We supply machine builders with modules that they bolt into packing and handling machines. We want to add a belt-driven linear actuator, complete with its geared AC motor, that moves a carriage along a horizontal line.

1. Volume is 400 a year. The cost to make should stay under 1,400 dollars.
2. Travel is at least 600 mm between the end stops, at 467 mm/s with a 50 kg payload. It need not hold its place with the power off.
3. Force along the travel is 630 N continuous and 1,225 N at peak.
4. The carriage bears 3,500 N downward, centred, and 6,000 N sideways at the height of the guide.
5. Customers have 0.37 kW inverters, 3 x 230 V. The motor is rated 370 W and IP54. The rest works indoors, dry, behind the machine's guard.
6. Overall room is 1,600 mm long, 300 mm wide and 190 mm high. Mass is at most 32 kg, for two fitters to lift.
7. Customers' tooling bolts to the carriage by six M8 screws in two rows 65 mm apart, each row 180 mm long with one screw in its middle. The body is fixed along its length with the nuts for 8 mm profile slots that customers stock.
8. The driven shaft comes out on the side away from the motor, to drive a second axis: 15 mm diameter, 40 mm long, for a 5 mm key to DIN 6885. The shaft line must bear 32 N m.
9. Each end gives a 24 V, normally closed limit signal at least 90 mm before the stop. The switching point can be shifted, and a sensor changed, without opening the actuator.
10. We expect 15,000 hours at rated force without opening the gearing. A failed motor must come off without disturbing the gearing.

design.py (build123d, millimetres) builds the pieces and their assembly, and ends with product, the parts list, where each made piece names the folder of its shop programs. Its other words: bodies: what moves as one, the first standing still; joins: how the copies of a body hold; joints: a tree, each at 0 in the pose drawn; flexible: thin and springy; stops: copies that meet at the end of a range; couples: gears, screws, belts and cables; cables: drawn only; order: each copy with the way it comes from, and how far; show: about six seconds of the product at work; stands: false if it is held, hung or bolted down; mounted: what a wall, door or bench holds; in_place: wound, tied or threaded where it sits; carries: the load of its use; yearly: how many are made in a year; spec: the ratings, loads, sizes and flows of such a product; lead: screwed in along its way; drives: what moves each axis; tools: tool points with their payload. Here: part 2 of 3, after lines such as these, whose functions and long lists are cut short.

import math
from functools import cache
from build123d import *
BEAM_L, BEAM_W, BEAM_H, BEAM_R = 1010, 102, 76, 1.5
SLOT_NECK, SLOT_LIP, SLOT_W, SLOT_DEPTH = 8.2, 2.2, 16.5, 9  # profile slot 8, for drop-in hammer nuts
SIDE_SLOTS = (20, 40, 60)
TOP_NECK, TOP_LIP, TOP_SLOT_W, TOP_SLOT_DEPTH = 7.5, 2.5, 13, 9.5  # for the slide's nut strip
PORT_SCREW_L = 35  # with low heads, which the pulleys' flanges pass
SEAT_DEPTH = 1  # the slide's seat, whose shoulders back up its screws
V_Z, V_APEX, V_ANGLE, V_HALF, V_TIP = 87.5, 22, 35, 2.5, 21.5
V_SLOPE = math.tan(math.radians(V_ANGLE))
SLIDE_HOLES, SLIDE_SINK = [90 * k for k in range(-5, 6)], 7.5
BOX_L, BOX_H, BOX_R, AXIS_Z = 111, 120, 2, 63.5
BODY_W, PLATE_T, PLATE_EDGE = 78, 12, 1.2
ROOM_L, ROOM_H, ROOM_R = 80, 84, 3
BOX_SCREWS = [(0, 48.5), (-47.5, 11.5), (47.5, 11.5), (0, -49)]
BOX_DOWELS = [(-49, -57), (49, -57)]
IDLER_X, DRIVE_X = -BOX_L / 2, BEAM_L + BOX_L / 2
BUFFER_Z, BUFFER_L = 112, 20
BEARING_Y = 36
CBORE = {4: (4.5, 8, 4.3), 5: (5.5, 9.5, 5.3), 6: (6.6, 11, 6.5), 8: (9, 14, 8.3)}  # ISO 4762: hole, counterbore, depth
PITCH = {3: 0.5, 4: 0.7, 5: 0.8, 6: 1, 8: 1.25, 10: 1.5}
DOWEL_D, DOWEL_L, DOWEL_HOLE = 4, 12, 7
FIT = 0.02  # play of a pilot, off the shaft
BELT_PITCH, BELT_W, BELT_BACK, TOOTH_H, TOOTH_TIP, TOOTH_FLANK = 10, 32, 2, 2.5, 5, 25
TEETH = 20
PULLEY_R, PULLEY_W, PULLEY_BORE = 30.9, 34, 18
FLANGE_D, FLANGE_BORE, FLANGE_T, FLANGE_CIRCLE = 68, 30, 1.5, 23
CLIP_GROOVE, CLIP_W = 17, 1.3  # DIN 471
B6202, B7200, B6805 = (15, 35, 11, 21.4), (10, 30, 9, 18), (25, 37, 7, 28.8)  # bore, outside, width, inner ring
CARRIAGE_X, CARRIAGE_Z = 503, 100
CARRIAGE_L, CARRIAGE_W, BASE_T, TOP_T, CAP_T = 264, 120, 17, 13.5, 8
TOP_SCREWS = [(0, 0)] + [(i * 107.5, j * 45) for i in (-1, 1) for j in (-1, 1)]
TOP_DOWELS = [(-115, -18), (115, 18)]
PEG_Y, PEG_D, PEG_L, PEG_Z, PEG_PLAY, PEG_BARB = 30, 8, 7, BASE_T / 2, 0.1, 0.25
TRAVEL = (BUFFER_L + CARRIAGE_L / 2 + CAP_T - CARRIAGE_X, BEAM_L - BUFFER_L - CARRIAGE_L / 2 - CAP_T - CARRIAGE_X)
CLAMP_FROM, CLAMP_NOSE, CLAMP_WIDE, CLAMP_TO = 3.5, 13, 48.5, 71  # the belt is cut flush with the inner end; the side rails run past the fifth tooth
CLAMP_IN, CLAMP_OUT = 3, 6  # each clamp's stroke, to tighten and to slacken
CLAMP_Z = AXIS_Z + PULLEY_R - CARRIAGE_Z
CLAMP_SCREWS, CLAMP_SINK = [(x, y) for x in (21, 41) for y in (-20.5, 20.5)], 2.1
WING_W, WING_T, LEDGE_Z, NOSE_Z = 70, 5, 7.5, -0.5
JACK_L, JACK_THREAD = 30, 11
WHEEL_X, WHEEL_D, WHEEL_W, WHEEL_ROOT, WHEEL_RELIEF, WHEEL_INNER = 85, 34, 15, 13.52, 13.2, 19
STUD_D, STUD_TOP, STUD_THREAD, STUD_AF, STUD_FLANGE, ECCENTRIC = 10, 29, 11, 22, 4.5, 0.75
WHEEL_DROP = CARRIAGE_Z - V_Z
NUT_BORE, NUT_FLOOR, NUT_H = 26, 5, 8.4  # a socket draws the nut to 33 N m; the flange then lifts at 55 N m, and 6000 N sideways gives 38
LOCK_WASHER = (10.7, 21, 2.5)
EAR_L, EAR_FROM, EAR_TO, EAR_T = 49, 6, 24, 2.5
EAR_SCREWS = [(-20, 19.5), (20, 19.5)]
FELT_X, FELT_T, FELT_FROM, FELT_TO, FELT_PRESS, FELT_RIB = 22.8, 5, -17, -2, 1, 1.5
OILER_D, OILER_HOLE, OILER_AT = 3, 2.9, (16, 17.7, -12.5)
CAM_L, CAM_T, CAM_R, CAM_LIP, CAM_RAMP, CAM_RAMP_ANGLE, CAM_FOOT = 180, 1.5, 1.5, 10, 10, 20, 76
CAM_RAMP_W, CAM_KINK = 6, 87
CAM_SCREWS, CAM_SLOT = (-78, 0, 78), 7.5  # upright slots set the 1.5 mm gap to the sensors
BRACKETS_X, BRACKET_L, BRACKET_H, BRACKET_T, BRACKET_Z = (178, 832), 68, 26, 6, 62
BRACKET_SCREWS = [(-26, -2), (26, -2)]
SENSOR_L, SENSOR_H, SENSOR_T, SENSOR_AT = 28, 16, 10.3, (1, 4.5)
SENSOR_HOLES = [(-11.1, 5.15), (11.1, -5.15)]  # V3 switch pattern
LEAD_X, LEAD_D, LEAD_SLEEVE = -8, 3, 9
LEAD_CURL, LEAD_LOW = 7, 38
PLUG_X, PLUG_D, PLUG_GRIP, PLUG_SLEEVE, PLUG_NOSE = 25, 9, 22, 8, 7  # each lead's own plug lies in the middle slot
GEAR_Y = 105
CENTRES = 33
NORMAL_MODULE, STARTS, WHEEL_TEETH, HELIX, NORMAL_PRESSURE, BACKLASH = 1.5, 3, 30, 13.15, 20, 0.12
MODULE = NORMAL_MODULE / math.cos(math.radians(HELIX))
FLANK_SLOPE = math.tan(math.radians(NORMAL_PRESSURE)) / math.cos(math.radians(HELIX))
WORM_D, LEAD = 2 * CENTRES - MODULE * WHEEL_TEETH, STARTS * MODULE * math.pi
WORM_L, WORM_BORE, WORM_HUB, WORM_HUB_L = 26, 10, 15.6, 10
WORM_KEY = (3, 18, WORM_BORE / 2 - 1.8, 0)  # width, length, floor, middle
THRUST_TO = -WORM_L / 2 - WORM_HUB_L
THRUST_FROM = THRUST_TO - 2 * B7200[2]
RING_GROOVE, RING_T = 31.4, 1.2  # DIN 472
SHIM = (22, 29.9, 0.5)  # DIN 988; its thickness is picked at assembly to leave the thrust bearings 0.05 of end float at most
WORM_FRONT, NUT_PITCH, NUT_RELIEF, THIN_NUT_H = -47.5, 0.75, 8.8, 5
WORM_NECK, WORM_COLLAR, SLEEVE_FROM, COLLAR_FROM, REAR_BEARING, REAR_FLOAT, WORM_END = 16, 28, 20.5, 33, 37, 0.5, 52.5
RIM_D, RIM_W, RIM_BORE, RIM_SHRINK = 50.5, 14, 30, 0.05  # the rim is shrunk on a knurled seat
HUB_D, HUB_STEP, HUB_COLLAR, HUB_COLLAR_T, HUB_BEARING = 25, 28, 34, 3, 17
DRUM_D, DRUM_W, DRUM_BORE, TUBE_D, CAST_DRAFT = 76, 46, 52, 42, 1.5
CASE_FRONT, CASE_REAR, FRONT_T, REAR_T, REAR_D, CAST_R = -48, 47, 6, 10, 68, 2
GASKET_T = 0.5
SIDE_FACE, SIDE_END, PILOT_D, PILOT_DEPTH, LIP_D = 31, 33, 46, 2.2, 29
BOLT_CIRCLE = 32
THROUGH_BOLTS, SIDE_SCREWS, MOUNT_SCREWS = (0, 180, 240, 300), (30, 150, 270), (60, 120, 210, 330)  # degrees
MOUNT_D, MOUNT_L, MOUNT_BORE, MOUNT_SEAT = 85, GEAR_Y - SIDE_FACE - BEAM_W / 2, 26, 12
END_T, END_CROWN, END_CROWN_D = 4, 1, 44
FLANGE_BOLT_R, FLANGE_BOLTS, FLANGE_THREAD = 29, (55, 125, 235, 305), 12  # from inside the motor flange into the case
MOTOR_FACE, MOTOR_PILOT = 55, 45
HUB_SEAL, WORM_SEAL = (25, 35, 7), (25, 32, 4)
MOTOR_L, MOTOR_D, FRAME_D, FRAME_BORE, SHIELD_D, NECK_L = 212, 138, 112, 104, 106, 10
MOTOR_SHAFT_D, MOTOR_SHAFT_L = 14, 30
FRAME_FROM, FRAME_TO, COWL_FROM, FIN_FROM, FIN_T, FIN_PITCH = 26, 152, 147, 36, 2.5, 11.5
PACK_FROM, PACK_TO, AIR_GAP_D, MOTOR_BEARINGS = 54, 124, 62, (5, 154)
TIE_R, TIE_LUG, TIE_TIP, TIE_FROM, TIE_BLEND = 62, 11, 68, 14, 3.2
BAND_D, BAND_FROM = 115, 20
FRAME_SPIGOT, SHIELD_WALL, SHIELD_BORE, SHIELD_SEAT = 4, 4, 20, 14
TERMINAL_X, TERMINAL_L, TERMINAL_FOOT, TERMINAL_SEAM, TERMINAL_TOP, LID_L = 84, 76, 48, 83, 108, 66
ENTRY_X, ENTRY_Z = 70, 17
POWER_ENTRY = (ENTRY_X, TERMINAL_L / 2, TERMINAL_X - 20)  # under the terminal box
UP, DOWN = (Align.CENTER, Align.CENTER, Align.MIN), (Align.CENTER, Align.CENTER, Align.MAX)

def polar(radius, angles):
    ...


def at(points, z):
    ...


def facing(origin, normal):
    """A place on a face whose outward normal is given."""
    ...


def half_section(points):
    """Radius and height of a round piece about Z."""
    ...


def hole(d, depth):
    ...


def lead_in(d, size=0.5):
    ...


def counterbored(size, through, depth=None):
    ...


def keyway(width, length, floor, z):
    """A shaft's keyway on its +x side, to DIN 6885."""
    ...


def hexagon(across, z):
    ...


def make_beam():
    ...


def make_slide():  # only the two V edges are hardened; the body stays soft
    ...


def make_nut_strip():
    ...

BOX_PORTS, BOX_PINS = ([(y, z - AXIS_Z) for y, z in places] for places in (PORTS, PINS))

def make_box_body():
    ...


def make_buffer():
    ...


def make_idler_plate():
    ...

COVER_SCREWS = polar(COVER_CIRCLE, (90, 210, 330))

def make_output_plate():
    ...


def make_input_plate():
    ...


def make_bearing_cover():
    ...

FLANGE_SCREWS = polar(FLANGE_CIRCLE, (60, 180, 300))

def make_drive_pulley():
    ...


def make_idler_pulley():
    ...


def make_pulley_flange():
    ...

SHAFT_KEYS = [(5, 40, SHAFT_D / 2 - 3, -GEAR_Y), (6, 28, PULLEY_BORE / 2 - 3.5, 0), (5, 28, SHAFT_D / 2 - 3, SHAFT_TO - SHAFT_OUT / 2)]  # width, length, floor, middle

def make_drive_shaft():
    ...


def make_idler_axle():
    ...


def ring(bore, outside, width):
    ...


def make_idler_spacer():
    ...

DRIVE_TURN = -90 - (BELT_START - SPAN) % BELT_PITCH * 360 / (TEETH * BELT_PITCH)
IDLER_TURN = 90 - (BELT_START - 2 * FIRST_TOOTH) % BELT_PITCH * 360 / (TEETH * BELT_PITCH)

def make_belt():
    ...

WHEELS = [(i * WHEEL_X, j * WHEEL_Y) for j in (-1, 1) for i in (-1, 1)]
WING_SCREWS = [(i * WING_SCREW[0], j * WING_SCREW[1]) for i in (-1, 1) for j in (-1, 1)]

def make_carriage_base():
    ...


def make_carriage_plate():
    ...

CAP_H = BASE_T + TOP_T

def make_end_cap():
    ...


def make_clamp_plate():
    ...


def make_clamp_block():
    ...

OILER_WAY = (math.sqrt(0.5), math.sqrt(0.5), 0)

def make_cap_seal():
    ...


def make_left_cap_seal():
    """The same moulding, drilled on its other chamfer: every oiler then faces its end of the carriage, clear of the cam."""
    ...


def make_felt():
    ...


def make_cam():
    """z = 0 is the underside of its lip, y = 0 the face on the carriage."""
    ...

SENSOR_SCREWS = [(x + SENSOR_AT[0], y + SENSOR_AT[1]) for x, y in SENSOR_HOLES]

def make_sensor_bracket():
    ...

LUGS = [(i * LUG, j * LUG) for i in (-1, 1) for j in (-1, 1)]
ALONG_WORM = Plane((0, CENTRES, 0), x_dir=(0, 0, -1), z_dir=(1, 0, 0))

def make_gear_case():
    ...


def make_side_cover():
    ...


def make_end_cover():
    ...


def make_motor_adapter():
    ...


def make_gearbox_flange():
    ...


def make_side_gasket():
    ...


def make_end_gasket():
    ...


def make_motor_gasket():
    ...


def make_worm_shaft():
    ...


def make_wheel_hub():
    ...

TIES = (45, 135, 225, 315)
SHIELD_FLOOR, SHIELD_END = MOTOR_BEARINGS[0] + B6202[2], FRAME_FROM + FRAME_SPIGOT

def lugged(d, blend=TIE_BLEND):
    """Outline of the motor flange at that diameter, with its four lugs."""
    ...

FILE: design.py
def motor_flange_profile():
    """Its front pilot enters the adapter, its rear spigot the motor's frame."""
    pilot, nose, r, spigot, seat, bore, bearing = MOTOR_PILOT / 2 - FIT, -1.8, SHIELD_D / 2, FRAME_BORE / 2 - FIT, B6202[1] / 2, SHIELD_BORE / 2, MOTOR_BEARINGS[0]
    outside = [(pilot - 0.4, nose), (pilot, nose + 0.4), (pilot, 0), (REAR_D / 2, 0), (REAR_D / 2, NECK_L), (r - 2, NECK_L), (r, NECK_L + 2), (r, FRAME_FROM), (spigot, FRAME_FROM), (spigot, SHIELD_END - 0.5), (spigot - 0.5, SHIELD_END)]
    room = FRAME_BORE / 2 - SHIELD_WALL
    return outside, [(bore, nose), (bore, bearing - 1), (13, bearing - 1), (13, bearing), (seat, bearing), (seat, SHIELD_FLOOR - 0.5), (seat + 0.5, SHIELD_FLOOR), (room - 2, SHIELD_FLOOR), (room, SHIELD_FLOOR + 2), (room, SHIELD_END)]


def make_motor_flange():
    """It stays on the gearbox and keeps the oil in; the motor comes off by the four screws in the lugs."""
    outside, inside = motor_flange_profile()
    with BuildPart() as flange:
        revolve(half_section(outside + inside[::-1]), Axis.Z)
        for d, start in ((SHIELD_D, TIE_FROM), (BAND_D, BAND_FROM)):
            with BuildSketch(Plane.XY.offset(start)):
                add(lugged(d))
                Circle(FRAME_BORE / 2 - 1, mode=Mode.SUBTRACT)
            extrude(amount=FRAME_FROM - start)
        with at(polar(TIE_R, TIES), FRAME_FROM):
            hole(CBORE[5][0], FRAME_FROM - TIE_FROM)
        with at(polar(FLANGE_BOLT_R, FLANGE_BOLTS), SHIELD_FLOOR):
            counterbored(5, SHIELD_FLOOR, SHIELD_FLOOR - SHIELD_SEAT)
    return flange.part


# ---------------------------------------------------------------- bought worm set

WORM_TIP, WORM_ROOT = WORM_D / 2 + NORMAL_MODULE, WORM_D / 2 - 1.2 * NORMAL_MODULE
RIM_R, HOB_TIP = MODULE * WHEEL_TEETH / 2, WORM_D / 2 + 1.2 * NORMAL_MODULE


def half_thread(r):
    """Half the axial thickness of the worm's thread at a radius, without backlash."""
    return MODULE * math.pi / 4 - (r - WORM_D / 2) * FLANK_SLOPE


def worm_section():
    """The three right-hand starts, cut square to the axis; a gap lies on +x."""
    step = 360 / STARTS
    flank = [(r, step / 2 - 360 / LEAD * (half_thread(r) - BACKLASH / 4)) for r in (WORM_ROOT + (WORM_TIP - WORM_ROOT) * k / 8 for k in range(9))]
    with BuildSketch() as section:
        with BuildLine():
            for a in (k * step for k in range(STARTS)):
                ThreePointArc(*polar(WORM_ROOT, (a - flank[0][1], a, a + flank[0][1])))
                Spline(*[polar(r, [a + turn])[0] for r, turn in flank])
                ThreePointArc(*polar(WORM_TIP, (a + flank[-1][1], a + step / 2, a + step - flank[-1][1])))
                Spline(*[polar(r, [a + step - turn])[0] for r, turn in flank])
        make_face()
    return section.face()


def make_worm():
    turn = 360 * WORM_L / LEAD
    with BuildPart() as worm:
        add(Solid.extrude_linear_with_rotation(Pos(Z=-WORM_L / 2) * Rot(Z=-turn / 2) * worm_section(), (0, 0, 0), (0, 0, WORM_L), turn))
        with Locations((0, 0, -WORM_L / 2)):
            Cylinder(WORM_HUB / 2, WORM_HUB_L, align=DOWN)
        with Locations((0, 0, WORM_L / 2)):
            hole(WORM_BORE, WORM_L + WORM_HUB_L)
            lead_in(WORM_BORE, 0.8)
            Box(WORM_BORE / 2 + 1.4, WORM_KEY[0], WORM_L + WORM_HUB_L, align=(Align.MIN, Align.CENTER, Align.MAX), mode=Mode.SUBTRACT)  # DIN 6885, 3 x 3
    return worm.part


def swept_flank(radius, z, side):
    """Where a hob of the worm's shape leaves the flank of the gap on +y, at that radius and height of the wheel; side is 1 toward +x."""
    reach, angles = math.acos(min((CENTRES - math.sqrt(HOB_TIP ** 2 - z ** 2)) / radius, 1)), []
    for turn in (reach * k / 40 for k in range(-40, 41)):
        x, below = radius * math.sin(turn), CENTRES - radius * math.cos(turn)
        flank = side * (half_thread(math.hypot(below, z)) + BACKLASH / 4) - LEAD * math.atan2(z, below) / (2 * math.pi)
        angles.append(side * (turn + (flank - x) / RIM_R))
    return polar(radius, [90 - side * math.degrees(max(angles))])[0]


def wheel_gap(z):
    root, rim = CENTRES - math.sqrt(HOB_TIP ** 2 - z ** 2), RIM_D / 2 + 0.2
    left, right = ([swept_flank(root + (rim - root) * (k / 6) ** 1.5, z, side) for k in range(7)] for side in (-1, 1))
    with BuildSketch(Plane.XY.offset(z)) as gap:
        with BuildLine():
            Line(left[0], right[0])
            Spline(*right)
            Polyline(right[-1], (0, rim + 1), left[-1])
            Spline(*left[::-1])
        make_face()
    return gap.sketch


def make_worm_wheel():
    """Its throat and its teeth wrap round the worm."""
    gap = loft([wheel_gap((RIM_W + 1) * k / 8) for k in range(-4, 5)])
    with BuildPart() as wheel:
        Cylinder(RIM_D / 2, RIM_W)
        Torus(CENTRES, WORM_D / 2 - NORMAL_MODULE, mode=Mode.SUBTRACT)
        with PolarLocations(0, WHEEL_TEETH):
            add(gap, mode=Mode.SUBTRACT)
        with Locations(*[facing((0, 0, s * RIM_W / 2), (0, 0, s)) for s in (-1, 1)]):
            hole(RIM_BORE, RIM_W)
            lead_in(RIM_BORE)
    return wheel.part


# ---------------------------------------------------------------- bought motor: Z along its shaft, y down, terminal box toward +x

def tie_lugs(start, end):
    with BuildSketch(Plane.XY.offset(start)) as sketch:
        with PolarLocations(TIE_TIP - TIE_LUG * 0.6, 4, TIES[0]):
            RectangleRounded(TIE_LUG * 1.2, TIE_LUG, 2.5)
    return extrude(sketch.sketch, end - start, mode=Mode.PRIVATE)


def make_motor_frame():
    r = FRAME_D / 2
    with BuildPart() as frame:
        with BuildSketch(Plane.XY.offset(FIN_FROM)):
            with GridLocations(FIN_PITCH, 0, 7, 1):
                Rectangle(FIN_T, MOTOR_D)
            with GridLocations(0, FIN_PITCH, 1, 7):
                Rectangle(MOTOR_D, FIN_T)
            Circle(MOTOR_D / 2 - 2, mode=Mode.INTERSECT)
        extrude(amount=FRAME_TO - FIN_FROM)
        with Locations((TERMINAL_FOOT, 0, FRAME_FROM)):  # no fins before the terminal box
            Box(TERMINAL_SEAM, TERMINAL_L, TERMINAL_X - FRAME_FROM, align=(Align.MIN, Align.CENTER, Align.MIN), mode=Mode.SUBTRACT)
        with Locations((0, 0, FRAME_FROM)):
            Cylinder(r, FRAME_TO - FRAME_FROM, align=UP)
        add(tie_lugs(FRAME_FROM, FIN_FROM))
        add(tie_lugs(COWL_FROM - 4, FRAME_TO))
        with at(polar(TIE_R, TIES), FIN_FROM):
            hole(5, FIN_FROM - FRAME_FROM)
        with BuildSketch(Plane.YZ.offset(TERMINAL_FOOT - 6)):
            with Locations((0, TERMINAL_X)):
                RectangleRounded(TERMINAL_L, TERMINAL_L, 3)
        extrude(amount=TERMINAL_SEAM - TERMINAL_FOOT + 6)
        with Locations(facing((ENTRY_X, -ENTRY_Z, TERMINAL_X - TERMINAL_L / 2), (0, 0, -1))):  # blanked cable entry
            Cylinder(10, 3, align=UP)
            Cylinder(6, 6, align=UP)
        with Locations((TERMINAL_SEAM, 0, TERMINAL_X)):
            Box(TERMINAL_SEAM - r - 2, TERMINAL_L - 8, TERMINAL_L - 8, align=(Align.MAX, Align.CENTER, Align.CENTER), mode=Mode.SUBTRACT)
        with Locations(facing(POWER_ENTRY, (0, 1, 0))):
            hole(16, 4)
        with Locations((0, 0, FRAME_TO)):
            hole(FRAME_BORE, FRAME_TO)
    return frame.part


def make_motor_lid():
    def octagon(size, cut, x):
        with BuildSketch(Plane.YZ.offset(x)) as sketch:
            with Locations((0, TERMINAL_X)):
                Rectangle(size, size)
            chamfer(sketch.vertices(), cut)
        return sketch.sketch

    rim = TERMINAL_SEAM + 6
    with BuildPart() as lid:
        with BuildSketch(Plane.YZ.offset(TERMINAL_SEAM)):
            with Locations((0, TERMINAL_X)):
                RectangleRounded(TERMINAL_L, TERMINAL_L, 3)
        extrude(amount=rim - TERMINAL_SEAM)
        loft([octagon(TERMINAL_L - 1, 14, rim), octagon(TERMINAL_L - 4, 14, TERMINAL_TOP - 3), octagon(LID_L, 13, TERMINAL_TOP)], ruled=True)
        loft([octagon(TERMINAL_L - 8, 13, TERMINAL_SEAM), octagon(LID_L - 3, 12, TERMINAL_TOP - 3)], mode=Mode.SUBTRACT)
        with Locations(*[facing((rim, i * 33.5, TERMINAL_X + j * 33.5), (1, 0, 0)) for i in (-1, 1) for j in (-1, 1)]):
            Cylinder(3, 2.5, align=UP)
    return lid.part


def make_terminal_board():
    with BuildPart() as board:
        with Locations((FRAME_D / 2 + 2, 0, TERMINAL_X + 8)):
            Box(9, 50, 32, align=(Align.MIN, Align.CENTER, Align.CENTER))
        with Locations(*[facing((FRAME_D / 2 + 11, y, TERMINAL_X + 8 + z), (1, 0, 0)) for y in (-ENTRY_Z, 0, ENTRY_Z) for z in (-8, 8)]):
            Cylinder(4, 5, align=UP)
            Cylinder(2, 11, align=UP)
    return board.part


def make_motor_shield():
    r, seat, z = FRAME_D / 2, B6202[1] / 2, MOTOR_BEARINGS[1]
    with BuildPart() as shield:
        revolve(half_section([(r - 4, FRAME_TO), (r, FRAME_TO), (r - 2, z + 10), (seat + 4, z + 15), (8, z + 15), (8, z + 12), (13, z + 12), (13, z + 11), (seat, z + 11), (seat, z), (seat + 4, z), (seat + 5, z + 10), (r - 6, z + 6)]), Axis.Z)
    return shield.part


def make_motor_cowl():
    with BuildPart() as cowl:
        with Locations((0, 0, COWL_FROM)):
            Cylinder(MOTOR_D / 2, MOTOR_L - COWL_FROM, align=UP)
        fillet(cowl.edges().sort_by(Axis.Z)[-1], 8)
        offset(amount=-1, openings=cowl.faces().sort_by(Axis.Z)[0])
        with BuildSketch(Plane.XY.offset(MOTOR_L)):  # air inlet
            for radius, count in ((20, 10), (31, 16), (42, 22), (53, 28)):
                with PolarLocations(radius, count):
                    Rectangle(8, 8)
        extrude(amount=-1, mode=Mode.SUBTRACT)
    return cowl.part


def make_motor_stator():
    with BuildPart() as stator:
        with Locations((0, 0, PACK_FROM)):
            add(ring(AIR_GAP_D, FRAME_BORE, PACK_TO - PACK_FROM))
    return stator.part


def make_motor_winding():
    with BuildPart() as winding:
        revolve(half_section([(34, 0), (45, 0), (48, 6), (48, 16), (44, 21), (37, 21), (33, 16), (33, 6)]), Axis.Z)
    return winding.part


def make_motor_rotor():
    r, end, cage, (front, rear) = B6202[0] / 2, MOTOR_SHAFT_D / 2 - FIT / 2, AIR_GAP_D / 2 - 0.4, MOTOR_BEARINGS
    with BuildPart() as rotor:
        revolve(half_section([(0, -MOTOR_SHAFT_L), (end - 0.8, -MOTOR_SHAFT_L), (end, 0.8 - MOTOR_SHAFT_L), (end, 0), (r, 0), (r, front + 11), (10, front + 11), (10, PACK_FROM), (19, PACK_FROM), (20, PACK_FROM - 9), (cage - 2, PACK_FROM - 9),
                              (cage, PACK_FROM), (cage, PACK_TO), (cage - 2, PACK_TO + 9), (20, PACK_TO + 9), (19, PACK_TO), (10, PACK_TO), (10, rear), (r, rear), (r, MOTOR_L - 14), (0, MOTOR_L - 14)]), Axis.Z)  # IEC 71 shaft, 14 x 30
        extrude(keyway(5, 20, end - 3, -MOTOR_SHAFT_L / 2), 5)
    return rotor.part


def make_motor_fan():
    z = MOTOR_BEARINGS[1] + 20
    with BuildPart() as fan:
        revolve(half_section([(7.5, z + 2), (56, z), (56, z + 2), (12, z + 5), (12, MOTOR_L - 14), (7.5, MOTOR_L - 14)]), Axis.Z)
        with BuildSketch(Plane.XY.offset(z + 2)):
            with PolarLocations(38, 8):
                Rectangle(40, 2)
        extrude(amount=24)
    return fan.part


# ---------------------------------------------------------------- other bought parts

@cache
def make_screw(standard, d, length):
    head, high, key = {"ISO4762": {4: (7, 4, 3), 5: (8.5, 5, 4), 6: (10, 6, 5), 8: (13, 8, 6)}, "ISO7380": {4: (7.6, 2.2, 2.5), 5: (9.5, 2.75, 3)},
                       "ISO7045": {3: (5.6, 2.4, 2)}, "ISO10642": {4: (8.96, 0, 2.5)}, "ISO4026": {8: (8, 0, 4)}, "DIN7984": {8: (13, 5, 5)}}[standard][d]
    r, point = d / 2, min(0.12 * d, 0.6)
    cap = [(r, 0), (head / 2, 0), (head / 2, 0.9 * high), (0.45 * head, high)]
    top = {"ISO4762": cap, "DIN7984": cap, "ISO7380": [(r, 0), (head / 2, 0), (head / 2, 0.15 * high), (0.42 * head, 0.55 * high), (0.22 * head, high)],
           "ISO7045": [(r, 0), (head / 2, 0), (head / 2, 0.45 * high), (0.29 * head, high)], "ISO10642": [(r, r - head / 2), (head / 2, 0)], "ISO4026": [(r, 0)]}[standard]
    with BuildPart() as screw:
        revolve(half_section([(0, -length), (r - point, -length), (r, point - length), *top, (0, high)]), Axis.Z)
        extrude(hexagon(key, high), -0.55 * (high or d), mode=Mode.SUBTRACT)
    return screw.part


def make_nut(height):
    """M10."""
    with BuildPart() as nut:
        extrude(hexagon(16, 0), height)
        Cylinder(5, height, align=UP, mode=Mode.SUBTRACT)
    return nut.part


def make_v_wheel():
    """The outer ring of the guide bearing, with its seals; balls and races are the bearing maker's."""
    r, top, bore = WHEEL_D / 2, WHEEL_W / 2, WHEEL_INNER / 2 + 0.02
    half = [(WHEEL_RELIEF, 0.5), (WHEEL_ROOT + 0.5 / V_SLOPE, 0.5), (r, (r - WHEEL_ROOT) * V_SLOPE), (r, top - 0.5), (r - 0.5, top), (WHEEL_RELIEF, top), (WHEEL_RELIEF, top - 0.3), (bore, top - 0.3)]
    with BuildPart() as wheel:
        revolve(half_section(half + [(x, -z) for x, z in half[::-1]]), Axis.Z)
    return wheel.part


def make_stud(throw):
    """The guide bearing's inner ring and stud. The nut clamps its flange alone; a thin spanner from the side turns and holds that flange."""
    flange, shank, crest, runout = WHEEL_DROP - STUD_FLANGE, STUD_D / 2 - FIT, STUD_D / 2, STUD_TOP - STUD_THREAD
    with BuildPart() as stud:
        with Locations((0, 0, flange)):
            Cylinder(WHEEL_INNER / 2, flange + WHEEL_W / 2, align=DOWN)
        extrude(hexagon(STUD_AF, flange), STUD_FLANGE)
        with Locations((throw, 0)):
            add(revolve(half_section([(0, WHEEL_DROP), (shank, WHEEL_DROP), (shank, runout - 0.5), (crest, runout), (crest, STUD_TOP - 0.9), (crest - 0.9, STUD_TOP), (0, STUD_TOP)]), Axis.Z, mode=Mode.PRIVATE))
    return stud.part


def make_dowel():
    r = DOWEL_D / 2
    with BuildPart() as dowel:
        revolve(half_section([(0, 0), (r - 0.4, 0), (r, 0.4), (r, DOWEL_L - 0.4), (r - 0.4, DOWEL_L), (0, DOWEL_L)]), Axis.Z)
    return dowel.part


def make_bearing(size):
    """Inner and outer ring."""
    bore, outside, width, inner = size
    return ring(bore, inner, width), ring(inner + 0.6, outside, width)


def make_lip_seal(size):
    shaft, r, width = size[0] / 2, size[1] / 2, size[2]
    with BuildPart() as seal:
        revolve(half_section([(r - 1.2, 0), (r, 0), (r, width), (shaft + 0.6, width), (shaft, 0.3 * width), (shaft + 0.5, 0.15 * width), (shaft + 1.4, 0.15 * width), (shaft + 1.4, width - 1.2), (r - 1.2, width - 1.2)]), Axis.Z)
    return seal.part


def make_key(width, length):
    with BuildPart() as key:
        extrude(keyway(width, length, 0, 0), width)
    return key.part


def make_circlip():
    with BuildPart() as clip:
        with BuildSketch():
            with Locations((-0.5, 0)):
                Circle(CLIP_GROOVE / 2 + 1.9)
            with Locations((10.4, 2.6), (10.4, -2.6)):
                Circle(2)
                Circle(1, mode=Mode.SUBTRACT)
            Circle(CLIP_GROOVE / 2, mode=Mode.SUBTRACT)
            Rectangle(PULLEY_BORE, 1.2, align=(Align.MIN, Align.CENTER), mode=Mode.SUBTRACT)
        extrude(amount=CLIP_W - 0.1)
    return clip.part


def make_retaining_ring():
    with BuildPart() as clip:
        with BuildSketch():
            Circle(RING_GROOVE / 2)
            with Locations((0.5, 0)):
                Circle(RING_GROOVE / 2 - 2.5, mode=Mode.SUBTRACT)
            with Locations((12.6, 4.6), (12.6, -4.6)):
                Circle(2.2)
                Circle(1, mode=Mode.SUBTRACT)
            Rectangle(RING_GROOVE, 5, align=(Align.MIN, Align.CENTER), mode=Mode.SUBTRACT)
        extrude(amount=RING_T)
    return clip.part


def make_slot_nut():
    with BuildPart() as nut:
        Box(36, SLOT_W - 1, 4.5, align=DOWN)
        Box(36, SLOT_NECK - 0.5, 1.5, align=UP)
        with Locations((0, 0, 1.5)):
            hole(5, 6)
        with at([(-13, 0), (13, 0)], 1.5):
            hole(3.5, 6)
    return nut.part


def make_sensor():
    with BuildPart() as sensor:
        with BuildSketch():
            RectangleRounded(SENSOR_L, SENSOR_H, 2)
            with Locations(*SENSOR_HOLES):
                Circle(1.6, mode=Mode.SUBTRACT)
        extrude(amount=SENSOR_T)
        with Locations(facing((LEAD_X, -SENSOR_H / 2, SENSOR_T / 2), (0, -1, 0))):
            Cone(3, 1.8, LEAD_SLEEVE, align=UP)
    return sensor.part


def make_sensor_plug():
    """Moulded on the sensor's lead, which enters at z = 0; three pins, keyed by their pattern."""
    r, grip, end = PLUG_D / 2, PLUG_SLEEVE + PLUG_GRIP, PLUG_SLEEVE + PLUG_GRIP + PLUG_NOSE
    with BuildPart() as plug:
        revolve(half_section([(0, 0), (2, 0), (3, PLUG_SLEEVE - 1), (r, PLUG_SLEEVE), (r, grip), (3.9, grip), (3.9, end), (3.1, end), (3.1, grip), (0, grip)]), Axis.Z)
        with at(polar(1.7, (0, 90, 180)), grip):
            Cylinder(0.5, PLUG_NOSE - 1, align=UP)
    return plug.part


def make_oiler():
    r, root = OILER_D / 2, OILER_D / 2 - 0.15
    barbs = [point for z in (-2.5, -1.7, -0.9) for point in ((root, z), (r, z + 0.8))]
    with BuildPart() as oiler:
        revolve(half_section([(0, -2.5), *barbs, (r, 0.1), (1, 0.5), (0, 0.6)]), Axis.Z)
    return oiler.part


def make_panel_plug(thread, depth, barrel):
    """A keyed four-pin plug that screws into a wall."""
    with BuildPart() as plug:
        Cylinder(thread / 2, depth, align=DOWN)
        extrude(hexagon(thread + 3, 0), 4)
        Cylinder(barrel / 2, 15, align=UP)
        with Locations((0, 0, 15)):
            hole(barrel - 3, 9)
        with Locations((0, 0, 6)):
            with PolarLocations(barrel / 5, 4, 45):
                Cylinder(0.6, 7, align=UP)
            with Locations((barrel / 2 - 1.6, 0)):
                Box(1.4, 1.4, 8, align=UP)
    return plug.part


# ---------------------------------------------------------------- places

NEAR, FAR = Rot(X=90), Rot(Z=180) * Rot(X=90)
IDLER, DRIVE = Pos(IDLER_X, 0, AXIS_Z), Pos(DRIVE_X, 0, AXIS_Z)
BOXES = [IDLER, DRIVE * Rot(Z=180)]
PLATES = [box * side * Pos(Z=BODY_W / 2) for box in (IDLER, DRIVE) for side in (NEAR, FAR)]
SHAFT, ROLLER = DRIVE * NEAR * Rot(Z=DRIVE_TURN), IDLER * NEAR * Rot(Z=IDLER_TURN)
FLANGES = [axle * side * Pos(Z=PULLEY_W / 2) for axle in (ROLLER, SHAFT) for side in (Rot(), Rot(X=180))]
BEARINGS_6202 = [ROLLER * side * Pos(Z=PULLEY_W / 2 - B6202[2]) for side in (Rot(), Rot(X=180))] + [SHAFT * side * Pos(Z=BEARING_Y) for side in (Rot(), Rot(X=180))]
CARRIAGE = Pos(CARRIAGE_X, 0, CARRIAGE_Z)
ENDS = [CARRIAGE * Rot(Z=180), CARRIAGE]
AXLES = [CARRIAGE * Pos(x - ECCENTRIC * (y < 0), y, -WHEEL_DROP) for x, y in WHEELS]
HOODS = [CARRIAGE * Pos(x, y) * Rot(Z=180 * (y < 0)) for x, y in WHEELS]
HANDS = [math.copysign(1, x * y) for x, y in WHEELS]  # -1: a left cap seal
OILERS = [place * facing((s * OILER_AT[0], *OILER_AT[1:]), (s * OILER_WAY[0], *OILER_WAY[1:])) for place, s in zip(HOODS, HANDS)]
BRACKETS = [Pos(x, -BEAM_W / 2, BRACKET_Z) * NEAR for x in BRACKETS_X]
GEAR = Pos(DRIVE_X, GEAR_Y, AXIS_Z) * NEAR
SIDES = [GEAR, GEAR * Rot(Y=180)]
MOUNT = PLATES[3] * Pos(Z=PLATE_T)
TUBE = GEAR * ALONG_WORM.location
WORM = TUBE * Rot(Z=90)
NOSE = TUBE * Pos(Z=CASE_FRONT) * Rot(X=180)
HUB = Pos(0, GEAR_Y) * SHAFT
MOTOR = TUBE * Pos(Z=MOTOR_FACE) * Rot(Z=180)
BEARINGS_6805 = [side * Pos(Z=HUB_BEARING) for side in SIDES] + [TUBE * Pos(Z=REAR_BEARING)]
BEARINGS_7200 = [TUBE * Pos(Z=THRUST_FROM + k * B7200[2]) for k in (0, 1)]
LEADS_X = [x + SENSOR_AT[0] + LEAD_X for x in BRACKETS_X]
PLUG_Y = SLOT_LIP + math.sqrt(PLUG_D ** 2 - SLOT_NECK ** 2) / 2 - BEAM_W / 2  # behind the slot's lips
MOTOR_PLUG = MOTOR * facing(POWER_ENTRY, (0, 1, 0))

if __name__ == "__main__":
    box_body, idler_plate, buffer, flange, spacer, dowel = make_box_body(), make_idler_plate(), make_buffer(), make_pulley_flange(), make_idler_spacer(), make_dowel()
    wheel, eccentric, concentric, hood, left_hood, felt = make_v_wheel(), make_stud(ECCENTRIC), make_stud(0), make_cap_seal(), make_left_cap_seal(), make_felt()
    end_cap, clamp_plate, clamp_block = make_end_cap(), make_clamp_plate(), make_clamp_block()
    bracket, sensor, sensor_plug, slot_nut, oiler, nut = make_sensor_bracket(), make_sensor(), make_sensor_plug(), make_slot_nut(), make_oiler(), make_nut(NUT_H)
    side_cover, side_gasket, hub_seal, winding = make_side_cover(), make_side_gasket(), make_lip_seal(HUB_SEAL), make_motor_winding()
    (inner_6202, outer_6202), (inner_7200, outer_7200), (inner_6805, outer_6805) = make_bearing(B6202), make_bearing(B7200), make_bearing(B6805)
    washer_10, washer_5, motor_bearing = ring(*LOCK_WASHER), ring(5.3, 10, 1), ring(*B6202[:3])
    assembly = Compound(children=[
        Pos() * make_beam(),  # Beam-1
        Pos(BEAM_L / 2, 0, V_Z) * make_slide(),  # Slide-1
        Pos(BEAM_L / 2, 0, BEAM_H - SEAT_DEPTH - TOP_LIP) * make_nut_strip(),  # Nut strip-1
        *[Pos(BEAM_L / 2 + x, 0, V_Z + V_HALF - SLIDE_SINK) * make_screw("ISO4762", 6, 16) for x in SLIDE_HOLES],  # Slide screw
        *[box * box_body for box in BOXES],  # Box body
        *[box * facing((ROOM_L / 2, y, z), (-1, 0, 0)) * make_screw("DIN7984", 8, PORT_SCREW_L) for box in BOXES for y, z in BOX_PORTS],  # Beam screw
        *[box * Pos(BOX_L / 2, 0, BUFFER_Z - AXIS_Z) * buffer for box in BOXES],  # Buffer
        *[plate * idler_plate for plate in PLATES[:2]],  # Idler plate
        PLATES[2] * make_output_plate(),  # Output plate-1
        PLATES[3] * make_input_plate(),  # Input plate-1
        *[plate * Pos(x, y, PLATE_T - CBORE[6][2]) * make_screw("ISO4762", 6, 16) for plate in PLATES for x, y in BOX_SCREWS],  # Box screw
        *[plate * Pos(x, y, -DOWEL_L / 2) * dowel for plate in PLATES for x, y in BOX_DOWELS],  # Dowel
        PLATES[2] * make_bearing_cover(),  # Bearing cover-1
        *[PLATES[2] * Pos(x, y, PLATE_T) * make_screw("ISO10642", 4, 12) for x, y in COVER_SCREWS],  # Cover screw
        ROLLER * make_idler_pulley(),  # Idler pulley-1
        ROLLER * make_idler_axle(),  # Idler axle-1
        *[IDLER * side * Pos(Z=PULLEY_W / 2) * spacer for side in (NEAR, FAR)],  # Idler spacer
        SHAFT * make_drive_pulley(),  # Drive pulley-1
        SHAFT * make_drive_shaft(),  # Drive shaft-1
        SHAFT * Pos(SHAFT_KEYS[1][2]) * make_key(*SHAFT_KEYS[1][:2]),  # Pulley key-1
        SHAFT * Pos(SHAFT_KEYS[0][2], 0, SHAFT_KEYS[0][3]) * make_key(*SHAFT_KEYS[0][:2]),  # Hub key-1
        SHAFT * Pos(Z=PULLEY_W / 2) * make_circlip(),  # Circlip-1
        *[place * flange for place in FLANGES],  # Pulley flange
        *[place * Pos(x, y, FLANGE_T) * make_screw("ISO7380", 4, 8) for place in FLANGES for x, y in FLANGE_SCREWS],  # Flange screw
        *[place * inner_6202 for place in BEARINGS_6202],  # Pulley bearing inner
        *[place * outer_6202 for place in BEARINGS_6202],  # Pulley bearing outer
        IDLER * make_belt(),  # Belt-1
        CARRIAGE * make_carriage_base(),  # Carriage base-1
        CARRIAGE * Pos(Z=BASE_T) * make_carriage_plate(),  # Carriage plate-1
        *[CARRIAGE * Pos(x, y, BASE_T + TOP_T - CBORE[8][2]) * make_screw("ISO4762", 8, 20) for x, y in TOP_SCREWS],  # Carriage screw
        *[CARRIAGE * Pos(x, y, BASE_T - DOWEL_L / 2) * dowel for x, y in TOP_DOWELS],  # Dowel

        *[box * facing(((BOX_L - DOWEL_L) / 2, y, z), (1, 0, 0)) * dowel for box in BOXES for y, z in BOX_PINS],  # Dowel
        *[end * Plane.YZ.offset(CARRIAGE_L / 2).location * Pos(0, CAP_H / 2) * end_cap for end in ENDS],  # End cap
        *[end * Pos(Z=CLAMP_Z) * clamp_plate for end in ENDS],  # Clamp plate
        *[end * clamp_block for end in ENDS],  # Clamp block
        *[end * Pos(x, y, LEDGE_Z + WING_T - CLAMP_SINK) * make_screw("ISO4762", 4, 20) for end in ENDS for x, y in CLAMP_SCREWS],  # Clamp screw
        *[CARRIAGE * Pos(x, y, LEDGE_Z + WING_T) * washer_5 for x, y in WING_SCREWS],  # Block washer
        *[CARRIAGE * Pos(x, y, LEDGE_Z + WING_T + 1) * make_screw("ISO7380", 5, 14) for x, y in WING_SCREWS],  # Block screw
        *[end * facing((CLAMP_TO + JACK_L, 0, PEG_Z), (1, 0, 0)) * make_screw("ISO4762", 6, JACK_L) for end in ENDS],  # Tension screw
        *[axle * wheel for axle in AXLES],  # V-wheel
        *[axle * eccentric for axle in AXLES[:2]],  # Eccentric stud
        *[axle * concentric for axle in AXLES[2:]],  # Concentric stud
        *[CARRIAGE * Pos(x, y, NUT_FLOOR) * washer_10 for x, y in WHEELS],  # Stud washer
        *[CARRIAGE * Pos(x, y, NUT_FLOOR + LOCK_WASHER[2]) * nut for x, y in WHEELS],  # Stud nut
        *[place * hood for place, hand in zip(HOODS, HANDS) if hand > 0],  # Cap seal
        *[place * left_hood for place, hand in zip(HOODS, HANDS) if hand < 0],  # Left cap seal
        *[place * Plane.YZ.offset(x).location * felt for place in HOODS for x in (-FELT_X - FELT_T, FELT_X)],  # Felt wiper
        *[place * oiler for place in OILERS],  # Oiler
        *[place * Pos(x, y, -EAR_T) * Rot(X=180) * make_screw("ISO7045", 3, 8) for place in HOODS for x, y in EAR_SCREWS],  # Seal screw
        Pos(CARRIAGE_X, -CARRIAGE_W / 2, CAM_FOOT) * make_cam(),  # Cam-1
        *[CARRIAGE * Pos(x, -CARRIAGE_W / 2 - CAM_T, BASE_T + TOP_T / 2) * NEAR * make_screw("ISO7380", 5, 10) for x in CAM_SCREWS],  # Cam screw
        *[place * bracket for place in BRACKETS],  # Sensor bracket
        *[place * Pos(x, y, -SLOT_LIP) * slot_nut for place in BRACKETS for x, y in BRACKET_SCREWS],  # Slot nut
        *[place * Pos(x, y, BRACKET_T) * washer_5 for place in BRACKETS for x, y in BRACKET_SCREWS],  # Bracket washer
        *[place * Pos(x, y, BRACKET_T + 1) * make_screw("ISO7380", 5, 14) for place in BRACKETS for x, y in BRACKET_SCREWS],  # Bracket screw
        *[place * Pos(*SENSOR_AT, BRACKET_T) * sensor for place in BRACKETS],  # Limit sensor
        *[place * Pos(x, y, BRACKET_T + SENSOR_T) * make_screw("ISO7045", 3, 16) for place in BRACKETS for x, y in SENSOR_SCREWS],  # Sensor screw
        *[facing((x - PLUG_X, PLUG_Y, SIDE_SLOTS[1]), (-1, 0, 0)) * sensor_plug for x in LEADS_X],  # Sensor plug
        MOUNT * make_gearbox_flange(),  # Gearbox flange-1
        *[MOUNT * Pos(x, y, MOUNT_SEAT) * make_screw("ISO4762", 5, 20) for x, y in polar(BOLT_CIRCLE, MOUNT_SCREWS)],  # Mount screw
        GEAR * make_gear_case(),  # Gear case-1
        *[side * side_cover for side in SIDES],  # Side cover
        *[side * Pos(Z=DRUM_W / 2) * side_gasket for side in SIDES],  # Side gasket
        *[side * Pos(x, y, SIDE_FACE) * make_screw("ISO10642", 4, 16) for side in SIDES for x, y in polar(BOLT_CIRCLE, SIDE_SCREWS)],  # Side cover screw
        *[SIDES[1] * Pos(x, y, SIDE_FACE) * make_screw("ISO4762", 5, 70) for x, y in polar(BOLT_CIRCLE, THROUGH_BOLTS)],  # Gearbox bolt
        *[side * Pos(Z=SIDE_END - HUB_SEAL[2]) * hub_seal for side in SIDES],  # Hub seal
        *[place * inner_6805 for place in BEARINGS_6805],  # Gear bearing inner
        *[place * outer_6805 for place in BEARINGS_6805],  # Gear bearing outer
        HUB * make_wheel_hub(),  # Wheel hub-1
        GEAR * make_worm_wheel(),  # Worm wheel-1
        WORM * make_worm(),  # Worm-1
        WORM * make_worm_shaft(),  # Worm shaft-1
        WORM * Pos(WORM_KEY[2]) * make_key(*WORM_KEY[:2]),  # Worm key-1
        *[place * inner_7200 for place in BEARINGS_7200],  # Worm bearing inner
        *[place * outer_7200 for place in BEARINGS_7200],  # Worm bearing outer
        TUBE * Pos(Z=THRUST_TO) * Rot(Z=90) * make_retaining_ring(),  # Retaining ring-1
        WORM * Pos(Z=THRUST_FROM - THIN_NUT_H) * make_nut(THIN_NUT_H),  # Worm nut-1
        TUBE * Pos(Z=THRUST_FROM - SHIM[2]) * ring(*SHIM),  # Worm shim-1
        NOSE * make_end_gasket(),  # End gasket-1
        NOSE * Pos(Z=GASKET_T) * make_end_cover(),  # End cover-1
        *[NOSE * Pos(x, y, GASKET_T + END_T) * make_screw("ISO10642", 4, 10) for x, y in LUGS],  # End cover screw
        GEAR * facing((0, -DRUM_D / 2, 0), (0, -1, 0)) * make_screw("ISO4026", 8, 8),  # Oil plug-1
        TUBE * Pos(Z=CASE_REAR) * make_motor_gasket(),  # Motor gasket-1
        TUBE * make_motor_adapter(),  # Motor adapter-1
        TUBE * Pos(Z=WORM_END - WORM_SEAL[2]) * make_lip_seal(WORM_SEAL),  # Worm seal-1
        MOTOR * make_motor_flange(),  # Motor flange-1
        *[MOTOR * Pos(x, y, SHIELD_SEAT) * make_screw("ISO4762", 5, 30) for x, y in polar(FLANGE_BOLT_R, FLANGE_BOLTS)],  # Motor flange screw
        *[MOTOR * Pos(x, y, TIE_FROM) * Rot(X=180) * make_screw("ISO7380", 5, 20) for x, y in polar(TIE_R, TIES)],  # Motor screw
        MOTOR * make_motor_frame(),  # Motor frame-1
        MOTOR * make_motor_shield(),  # Motor shield-1
        MOTOR * make_motor_cowl(),  # Motor cowl-1
        MOTOR * make_motor_lid(),  # Motor lid-1
        MOTOR * make_terminal_board(),  # Motor terminal board-1
        MOTOR * make_motor_stator(),  # Motor stator-1
        *[MOTOR * place * winding for place in (Pos(Z=PACK_FROM) * Rot(X=180), Pos(Z=PACK_TO))],  # Motor winding
        *[MOTOR * Pos(Z=z) * motor_bearing for z in MOTOR_BEARINGS],  # Motor bearing
        WORM * Pos(Z=MOTOR_FACE) * make_motor_rotor(),  # Motor rotor-1
        WORM * Pos(Z=MOTOR_FACE) * make_motor_fan(),  # Motor fan-1
        MOTOR_PLUG * make_panel_plug(16, 4, 14),  # Motor plug-1
    ])


# ---------------------------------------------------------------- product

def copies(name, *numbers):
    """Copies by their numbers; a range gives several."""
    return [f"{name}-{k}" for n in numbers for k in (n if isinstance(n, range) else [n])]


def first(name, count):
    return copies(name, range(1, count + 1))


def put(names, way, travel=40):
    return {"put": [names] if isinstance(names, str) else names, "from": list(way), "travel": travel}


def made(name, material, finish, **more):
    return {name: {"folder": name.lower().replace(" ", "_").replace("-", "_"), "material": material, "finish": finish, **more}}


def thread(male, d, pitch, start, end):
    return {"male": male, "d": d, "pitch": pitch, "from": list(start), "to": list(end)}


def bearing(name, *numbers):
    return copies(f"{name} inner", *numbers) + copies(f"{name} outer", *numbers)


def box_steps(k, way):
    """The bare body goes on its dowels first. A straight ball-ended driver reaches its screws through the open sides, 9 degrees off their axis."""
    screws = [{"put": copies("Beam screw", 4 * k - n, 4 * k - n + 1), "path": [[36 * way[0], 0, 0], [0, 30 * s * way[0], 0]]} for n, s in ((3, 1), (1, -1))]
    return [put(copies("Dowel", 9 + 2 * k, 10 + 2 * k), way), *group(f"box {k}", [{"put": [f"Box body-{k}"]}, put(f"Buffer-{k}", NY, 90)], way, 40), *screws]


def group(name, steps, way, travel):
    return [{"group": name, "steps": steps}, put("@" + name, way, travel)]


def side_plate_steps(name, k, way):
    return [put(copies("Dowel", 2 * k - 1, 2 * k), way), put(name, way, 110), put(copies("Box screw", range(4 * k - 3, 4 * k + 1)), way)]


def flange_steps(k, way):
    return [put(f"Pulley flange-{k}", way, 60), put(copies("Flange screw", range(3 * k - 2, 3 * k + 1)), way, 20)]


def sensor_lead(x):
    """It drops from the sensor and curls into the middle slot, to its own plug; both slide along with the bracket."""
    y, top = -BEAM_W / 2 - BRACKET_T - SENSOR_T / 2, BRACKET_Z + SENSOR_AT[1] - SENSOR_H / 2 - LEAD_SLEEVE
    return {"d": LEAD_D, "finish": "black rubber", "through": [["frame", [x, y, top], NZ], ["frame", [x - LEAD_CURL, y + LEAD_CURL, LEAD_LOW], (-1, 1, 0)], ["frame", [x - PLUG_X, PLUG_Y, SIDE_SLOTS[1]], NX]]}


def in_motor(x, y, z):
    return list((MOTOR * Pos(x, y, z)).position)


PX, NX, PY, NY, PZ, NZ = (1, 0, 0), (-1, 0, 0), (0, 1, 0), (0, -1, 0), (0, 0, 1), (0, 0, -1)
STUDS = first("Eccentric stud", 2) + first("Concentric stud", 2)
CAP_SEALS = ["Cap seal-1", "Left cap seal-1", "Left cap seal-2", "Cap seal-2"]
ALU, PROFILE = "aluminium 6061-T6", "aluminium 6063-T6"
ANODISED, BLUE, GREY, BLACK = "aluminium", "#4a86cf paint", "#595a58 paint", "blackened steel"
AC_MOTOR = "three-phase AC motor for direct gearbox mounting, IEC frame 71, IM B9 (no drive-end shield; 104 register, 4 x M5 on 124, its 35 mm ball bearing on the shaft), 370 W, 4 poles, 230/400 V, IP54"
WORM_SET = "matched worm set, 33 mm centres, 10:1, module 1.5: hardened and ground bored worm, throated CuSn12Ni wheel"
GUIDE_BEARING = "V-guide bearing 34, 70 degrees, double-row angular contact, nitrile lip seals, on a concentric or eccentric M10 stud; 3000 N radial, 900 N axial"
MOTOR_PARTS = {"Motor frame": (BLUE, 900), "Motor shield": (BLUE, 160), "Motor cowl": (BLUE, 220), "Motor lid": (BLUE, 110), "Motor terminal board": ("black plastic", 40),
               "Motor stator": ("steel", 2050), "Motor winding": ("copper", 300), "Motor bearing": ("steel", 45), "Motor rotor": ("steel", 1500), "Motor fan": ("black plastic", 40)}
SCREWS = {"Slide screw": "ISO4762 M6x16", "Box screw": "ISO4762 M6x16", "Cover screw": "ISO10642 M4x12", "Carriage screw": "ISO4762 M8x20", "Clamp screw": "ISO4762 M4x20", "Block screw": "ISO7380 M5x14",
          "Tension screw": f"ISO4762 M6x{JACK_L}", "Mount screw": "ISO4762 M5x20", "Side cover screw": "ISO10642 M4x16", "Gearbox bolt": "ISO4762 M5x70", "End cover screw": "ISO10642 M4x10",
          "Motor flange screw": "ISO4762 M5x30"}
BRIGHT = {"Flange screw": "ISO7380 M4x8", "Seal screw": "ISO7045 M3x8", "Cam screw": "ISO7380 M5x10", "Bracket screw": "ISO7380 M5x14", "Sensor screw": "ISO7045 M3x16",
          "Bracket washer": "ISO7089 M5", "Block washer": "ISO7089 M5", "Stud nut": "ISO4032 M10", "Worm nut": "ISO4035 M10x0.75", "Dowel": "ISO2338 4x12"}
BEARINGS = {"Pulley bearing": "BEARING 6202", "Gear bearing": "BEARING 6805", "Worm bearing": "angular contact ball bearing 7200 B, 10x30x9, for paired mounting"}
MOTOR_COPIES = [c for name in MOTOR_PARTS for c in first(name, 2 if name in ("Motor winding", "Motor bearing") else 1)]
SWITCHED = [x + SENSOR_AT[0] - s * CAM_KINK - CARRIAGE_X for x, s in zip(BRACKETS_X, (-1, 1))]  # travel at which the cam reaches a sensor
RUN_ON = 45  # while the inverter brakes
WORM_AT = [DRIVE_X, GEAR_Y, AXIS_Z + CENTRES]

product = {
    "name": "Belt-driven V-guide linear axis with worm-geared AC motor",
    "yearly": 400,
    "pieces": {
        **made("Beam", PROFILE, ANODISED), **made("Slide", "bearing steel 100Cr6", "steel"), **made("Nut strip", "mild steel S235", "zinc steel"),
        **made("Box body", PROFILE, ANODISED),
        **made("Buffer", "rubber NR", "#3a3a3a rubber"),
        **made("Idler plate", ALU, ANODISED), **made("Output plate", ALU, ANODISED), **made("Input plate", ALU, ANODISED), **made("Bearing cover", ALU, ANODISED),
        **made("Idler pulley", ALU, ANODISED), **made("Drive pulley", ALU, ANODISED), **made("Pulley flange", "steel DC01", "zinc steel"),
        **made("Idler axle", "steel C45", "zinc steel"), **made("Idler spacer", ALU, "aluminium"), **made("Drive shaft", "steel C45", "zinc steel"),
        **made("Carriage base", ALU, ANODISED), **made("Carriage plate", ALU, ANODISED), **made("End cap", "TPU", "#2e2e2e plastic"),
        **made("Clamp plate", "alloy steel 42CrMo4", "zinc steel"), **made("Clamp block", ALU, ANODISED),
        **made("Cap seal", "PA6", "black plastic"), **made("Left cap seal", "PA6", "black plastic"), **made("Felt wiper", "felt", "#303030 felt"),
        **made("Cam", "steel DC01", "zinc steel"), **made("Sensor bracket", ALU, ANODISED),
        **made("Gearbox flange", ALU, ANODISED), **made("Gear case", "aluminium A356", GREY), **made("Side cover", ALU, GREY), **made("End cover", ALU, GREY), **made("Motor adapter", ALU, GREY),
        **made("Side gasket", "card", "brown card"), **made("End gasket", "card", "brown card"), **made("Motor gasket", "card", "brown card"),
        **made("Worm shaft", "alloy steel 42CrMo4", "steel", threads=[thread(True, WORM_BORE, NUT_PITCH, (0, 0, WORM_FRONT), (0, 0, THRUST_FROM - 0.5))]),
        **made("Wheel hub", "steel C45", "steel"), **made("Motor flange", ALU, BLUE),
        "Worm": {"bought": WORM_SET, "material": "case-hardening steel 16MnCr5", "finish": "steel"},
        "Worm wheel": {"bought": WORM_SET, "material": "phosphor bronze", "finish": "bronze"},
        "V-wheel": {"bought": GUIDE_BEARING, "material": "bearing steel 100Cr6", "finish": "steel"},
        **{name: {"bought": GUIDE_BEARING, "material": "alloy steel 42CrMo4", "finish": BLACK, "threads": [thread(True, STUD_D, PITCH[STUD_D], (throw, 0, STUD_TOP - STUD_THREAD), (throw, 0, STUD_TOP))]}
           for name, throw in (("Eccentric stud", ECCENTRIC), ("Concentric stud", 0))},
        "Beam screw": {"bought": f"low-head cap screw DIN 7984 M8x{PORT_SCREW_L}", "material": "steel", "finish": BLACK, "threads": [thread(True, 8, PITCH[8], (0, 0, -8), (0, 0, -PORT_SCREW_L))]},
        "Motor screw": {"bought": "ISO7380 M5x20", "finish": BLUE},
        **{name: {"bought": size, "finish": BLACK} for name, size in SCREWS.items()},
        **{name: {"bought": size, "finish": "steel" if name == "Dowel" else "zinc steel"} for name, size in BRIGHT.items()},
        **{f"{name} {part}": {"bought": size} for name, size in BEARINGS.items() for part in ("inner", "outer")},
        **{name: {"bought": AC_MOTOR, "finish": finish, "grams": grams} for name, (finish, grams) in MOTOR_PARTS.items()},
        "Motor frame": {"bought": AC_MOTOR, "finish": BLUE, "grams": MOTOR_PARTS["Motor frame"][1],
                        "threads": [thread(False, 16, 1.5, POWER_ENTRY, Vector(POWER_ENTRY) - (0, 4, 0)), *[thread(False, 5, 0.8, (x, y, FRAME_FROM), (x, y, FIN_FROM)) for x, y in polar(TIE_R, TIES)]]},
        "Belt": {"bought": "open timing belt 32 AT10, steel-corded polyurethane", "material": "TPU", "finish": "#efe9d8 plastic", "grams": 465},
        "Pulley key": {"bought": "parallel key DIN 6885 A 6x6x28", "material": "steel", "finish": "steel"},
        "Hub key": {"bought": "parallel key DIN 6885 A 5x5x40", "material": "steel", "finish": "steel"},
        "Circlip": {"bought": "circlip DIN 471 18x1.2", "material": "spring steel", "finish": BLACK, "flexible": True},
        "Worm key": {"bought": "parallel key DIN 6885 A 3x3x18", "material": "steel", "finish": "steel"},
        "Retaining ring": {"bought": "circlip DIN 472 30x1.2", "material": "spring steel", "finish": BLACK, "flexible": True},
        "Worm shim": {"bought": "shim ring DIN 988 22x30x0.5", "material": "steel", "finish": "steel"},
        "Stud washer": {"bought": "wedge-locking washer pair DIN 25201 M10, wide, 10.7x21x2.5", "material": "steel", "finish": "zinc steel"},
        "Oil plug": {"bought": "taper screw plug DIN 906 M8x1", "material": "steel", "finish": BLACK, "threads": [thread(True, 8, 1, (0, 0, 0), (0, 0, -8))]},
        "Hub seal": {"bought": "shaft seal DIN 3760 25x35x7 NBR", "material": "rubber NBR", "finish": "black rubber"},
        "Worm seal": {"bought": "shaft seal 25x32x4 NBR", "material": "rubber NBR", "finish": "black rubber"},
        "Oiler": {"bought": "drive-in ball oiler, barbed 3 mm shank", "material": "steel", "finish": "zinc steel"},
        "Slot nut": {"bought": "T-slot nut M5 for slot 8, 36 long", "material": "steel", "finish": BLACK, "threads": [thread(False, 5, 0.8, (0, 0, 1.5), (0, 0, -4.5))]},
        "Limit sensor": {"bought": "inductive sensor, V3 housing, 24 V, PNP normally closed, range 3 mm", "finish": "#333333 plastic", "grams": 15},
        "Sensor plug": {"bought": "moulded 8 mm snap-in plug, 3 pins, on the sensor's lead", "material": "TPU", "finish": "#333333 plastic", "grams": 4},
        "Motor plug": {"bought": "M12 power panel plug, S-coded, 3 phases and earth, 630 V 12 A", "finish": "nickel", "grams": 25, "threads": [thread(True, 16, 1.5, (0, 0, 0), (0, 0, -4))]},
    },
    "bodies": {
        "frame": ["Beam-1"],
        "carriage": ["Carriage base-1", "Carriage plate-1", "Cam-1", *STUDS, *CAP_SEALS, *copies("Dowel", 9, 10),
                     *[c for name, count in {"Carriage screw": 5, "End cap": 2, "Clamp plate": 2, "Clamp block": 2, "Clamp screw": 8, "Block washer": 4, "Block screw": 4, "Tension screw": 2, "Stud washer": 4,
                                             "Stud nut": 4, "Felt wiper": 8, "Oiler": 4, "Seal screw": 8, "Cam screw": 3}.items() for c in first(name, count)]],
        "pulley": ["Drive shaft-1", "Drive pulley-1", "Pulley key-1", "Hub key-1", "Circlip-1", "Wheel hub-1", "Worm wheel-1", *copies("Pulley flange", 3, 4), *copies("Flange screw", range(7, 13)),
                   *copies("Pulley bearing inner", 3, 4), *copies("Gear bearing inner", 1, 2)],
        "idler": ["Idler pulley-1", *first("Pulley flange", 2), *first("Flange screw", 6), *first("Pulley bearing outer", 2)],
        "rotor": ["Worm shaft-1", "Worm-1", "Worm key-1", "Worm nut-1", "Motor rotor-1", "Motor fan-1", *first("Worm bearing inner", 2), "Gear bearing inner-3"],
        **{f"wheel {k}": [f"V-wheel-{k}"] for k in range(1, 5)},
    },
    "joins": [
        ["Worm wheel-1", "Wheel hub-1", "press"], ["Worm seal-1", "Motor adapter-1", "press"],
        *[[f"Hub seal-{k}", f"Side cover-{k}", "press"] for k in (1, 2)],
        *[[f"End cap-{k}", "Carriage base-1", "press"] for k in (1, 2)],
        *[[f"Oiler-{k}", hood, "press"] for k, hood in enumerate(CAP_SEALS, 1)],
        *[[f"Sensor plug-{k}", "Beam-1", "snap"] for k in (1, 2)],
        *[[f"Dowel-{k}", seat, "press"] for k, seat in enumerate(["Box body-1"] * 4 + ["Box body-2"] * 4 + ["Carriage base-1"] * 2 + ["Beam-1"] * 4, 1)],  # m6 pins tapped into H7 holes, drawn line to line
        *[[f"Pulley bearing outer-{k}", "Idler pulley-1", "press"] for k in (1, 2)],
        *[[f"Pulley bearing inner-{k}", "Drive shaft-1", "press"] for k in (3, 4)],
        *[[f"Gear bearing inner-{k}", "Wheel hub-1", "press"] for k in (1, 2)],
        *[[part, "Worm shaft-1", "press"] for part in ("Gear bearing inner-3", "Worm-1", *first("Worm bearing inner", 2))],
    ],
    "joints": [
        {"name": "travel", "type": "slide", "on": "frame", "moves": "carriage", "at": [CARRIAGE_X, 0, V_Z], "axis": PX, "range": TRAVEL},
        {"name": "pulley", "type": "hinge", "on": "frame", "moves": "pulley", "at": [DRIVE_X, 0, AXIS_Z], "axis": PY},
        {"name": "idler", "type": "hinge", "on": "frame", "moves": "idler", "at": [IDLER_X, 0, AXIS_Z], "axis": PY},
        {"name": "rotor", "type": "hinge", "on": "frame", "moves": "rotor", "at": WORM_AT, "axis": PX},
        *[{"name": f"wheel {k}", "type": "hinge", "on": "carriage", "moves": f"wheel {k}", "at": list(axle.position), "axis": PZ} for k, axle in enumerate(AXLES, 1)],
    ],
    "stops": [{"joint": "travel", "at": end, "between": [f"End cap-{k}", f"Buffer-{k}"]} for k, end in enumerate(TRAVEL, 1)],
    "couples": [
        {"follows": "pulley", "drive": "travel", "ratio": 360 / (TEETH * BELT_PITCH), "between": ["Drive pulley-1", "Clamp plate-2"], "belt": "Belt-1"},
        {"follows": "idler", "drive": "travel", "ratio": 360 / (TEETH * BELT_PITCH), "between": ["Idler pulley-1", "Clamp plate-1"], "belt": "Belt-1"},
        {"follows": "rotor", "drive": "pulley", "ratio": -WHEEL_TEETH / STARTS, "between": ["Worm-1", "Worm wheel-1"]},
        *[{"follows": f"wheel {k}", "drive": "travel", "between": [f"V-wheel-{k}", "Slide-1"], "friction": True} for k in range(1, 5)],  # they only roll; the eccentric studs press them on
    ],
    "drives": [{"joint": "travel", "by": ["Motor stator-1", "Motor rotor-1"], "rated": 630, "peak": 1225, "speed": 467, "brake": False}],
    "tools": [{"on": "Carriage plate-1", "at": [CARRIAGE_X, 0, CARRIAGE_Z + CAP_H], "payload_kg": 50}],
    # Motor rail: 3 x 230 V, 1.9 A (3.4 A peak), from a 0.37 kW inverter in the cabinet, by the motor plug and its lead to the terminal board; the fourth pin earths the frame.
    # Sensor rail: 24 V, 30 mA, from the cabinet, by one cord to each sensor's own plug: pin 1 +24 V, pin 3 0 V, pin 4 its limit input, and a three-core lead to the sensor.
    # The fan turns with the rotor; there is no brake and no encoder. The inverter's overload trip guards the motor, and the cabinet's stop button takes its torque off.
    "cables": [*[sensor_lead(x) for x in LEADS_X],
               {"d": 5, "finish": "black rubber", "through": [["frame", in_motor(*Vector(POWER_ENTRY) - (0, 4, 0)), PZ], ["frame", in_motor(ENTRY_X, ENTRY_Z, TERMINAL_X - 4), PX]]}],
    # The worm's nut and the screws in the pulleys, clamps, carriage and gearbox are set with locking compound, which is not drawn
    "order": [
        {"put": ["Beam-1"]}, put("Nut strip-1", NX, BEAM_L), put("Slot nut-2", NX, 250), put("Slot nut-1", NX, 250), put("Slot nut-3", PX, 250), put("Slot nut-4", PX, 250),
        put("Slide-1", PZ), put(first("Slide screw", len(SLIDE_HOLES)), PZ),
        *group("carriage", [
            {"put": ["Carriage base-1"]}, put(copies("Dowel", 9, 10), PZ),
            *[put([f"V-wheel-{k}", stud], NZ) for k, stud in enumerate(STUDS, 1)],
            put(first("Stud washer", 4), PZ), put(first("Stud nut", 4), PZ)], NX, 660),
        *[{"put": [f"Clamp plate-{k}"], "path": [[CLAMP_OUT * s, 0, 0], [0, 0, 40]]} for k, s in ((1, -1), (2, 1))],
        *box_steps(1, NX), *side_plate_steps("Idler plate-2", 2, PY),
        *group("idler", [{"put": ["Idler axle-1"]}, put(bearing("Pulley bearing", 1), NY, 60), put(bearing("Pulley bearing", 2), PY, 60), put("Idler pulley-1", NY, 80),
                         *flange_steps(1, NY), *flange_steps(2, PY), put("Idler spacer-1", NY), put("Idler spacer-2", PY)], NY, 110),
        *side_plate_steps("Idler plate-1", 1, NY),
        *box_steps(2, PX), *side_plate_steps("Input plate-1", 4, PY), put("Gearbox flange-1", PY), put(first("Mount screw", 4), PY),
        *group("drive shaft", [{"put": ["Drive shaft-1"]}, put("Pulley key-1", (SHAFT * Pos(1)).position - SHAFT.position, 20),
                               *group("drive pulley", [{"put": ["Drive pulley-1"]}, *flange_steps(3, NY), *flange_steps(4, PY)], NY, 120), put("Circlip-1", NY, 90),
                               put(bearing("Pulley bearing", 3), NY, 70), put(bearing("Pulley bearing", 4), PY, 110)], NY, 200),
        *side_plate_steps("Output plate-1", 3, NY), put("Bearing cover-1", NY, 70), put(first("Cover screw", 3), NY),
        put("Hub key-1", (SHAFT * Pos(1)).position - SHAFT.position, 20),
        {"put": ["Belt-1"], "in_place": "threaded"},
        *[{"put": [f"Clamp block-{k}"], "path": [[CLAMP_OUT * s, 0, 0], [0, 0, 40]]} for k, s in ((1, -1), (2, 1))],
        put(first("Clamp screw", 8), PZ), put("Tension screw-1", NX, 90), put("Tension screw-2", PX, 90), put(first("Block washer", 4), PZ), put(first("Block screw", 4), PZ),
        *[step for k in range(1, 5) for step in group(f"cap seal {k}", [
            {"put": [CAP_SEALS[k - 1]]}, put(copies("Felt wiper", 2 * k - 1, 2 * k), PZ),
            put(f"Oiler-{k}", (OILERS[k - 1] * Pos(Z=1)).position - OILERS[k - 1].position, 10)], NY if k < 3 else PY, 60)],
        put(first("Seal screw", 8), NZ, 20), put("Carriage plate-1", PZ), put(first("Carriage screw", 5), PZ), put("End cap-1", NX, 20), put("End cap-2", PX, 20),
        put("Cam-1", NY), put(first("Cam screw", 3), NY),
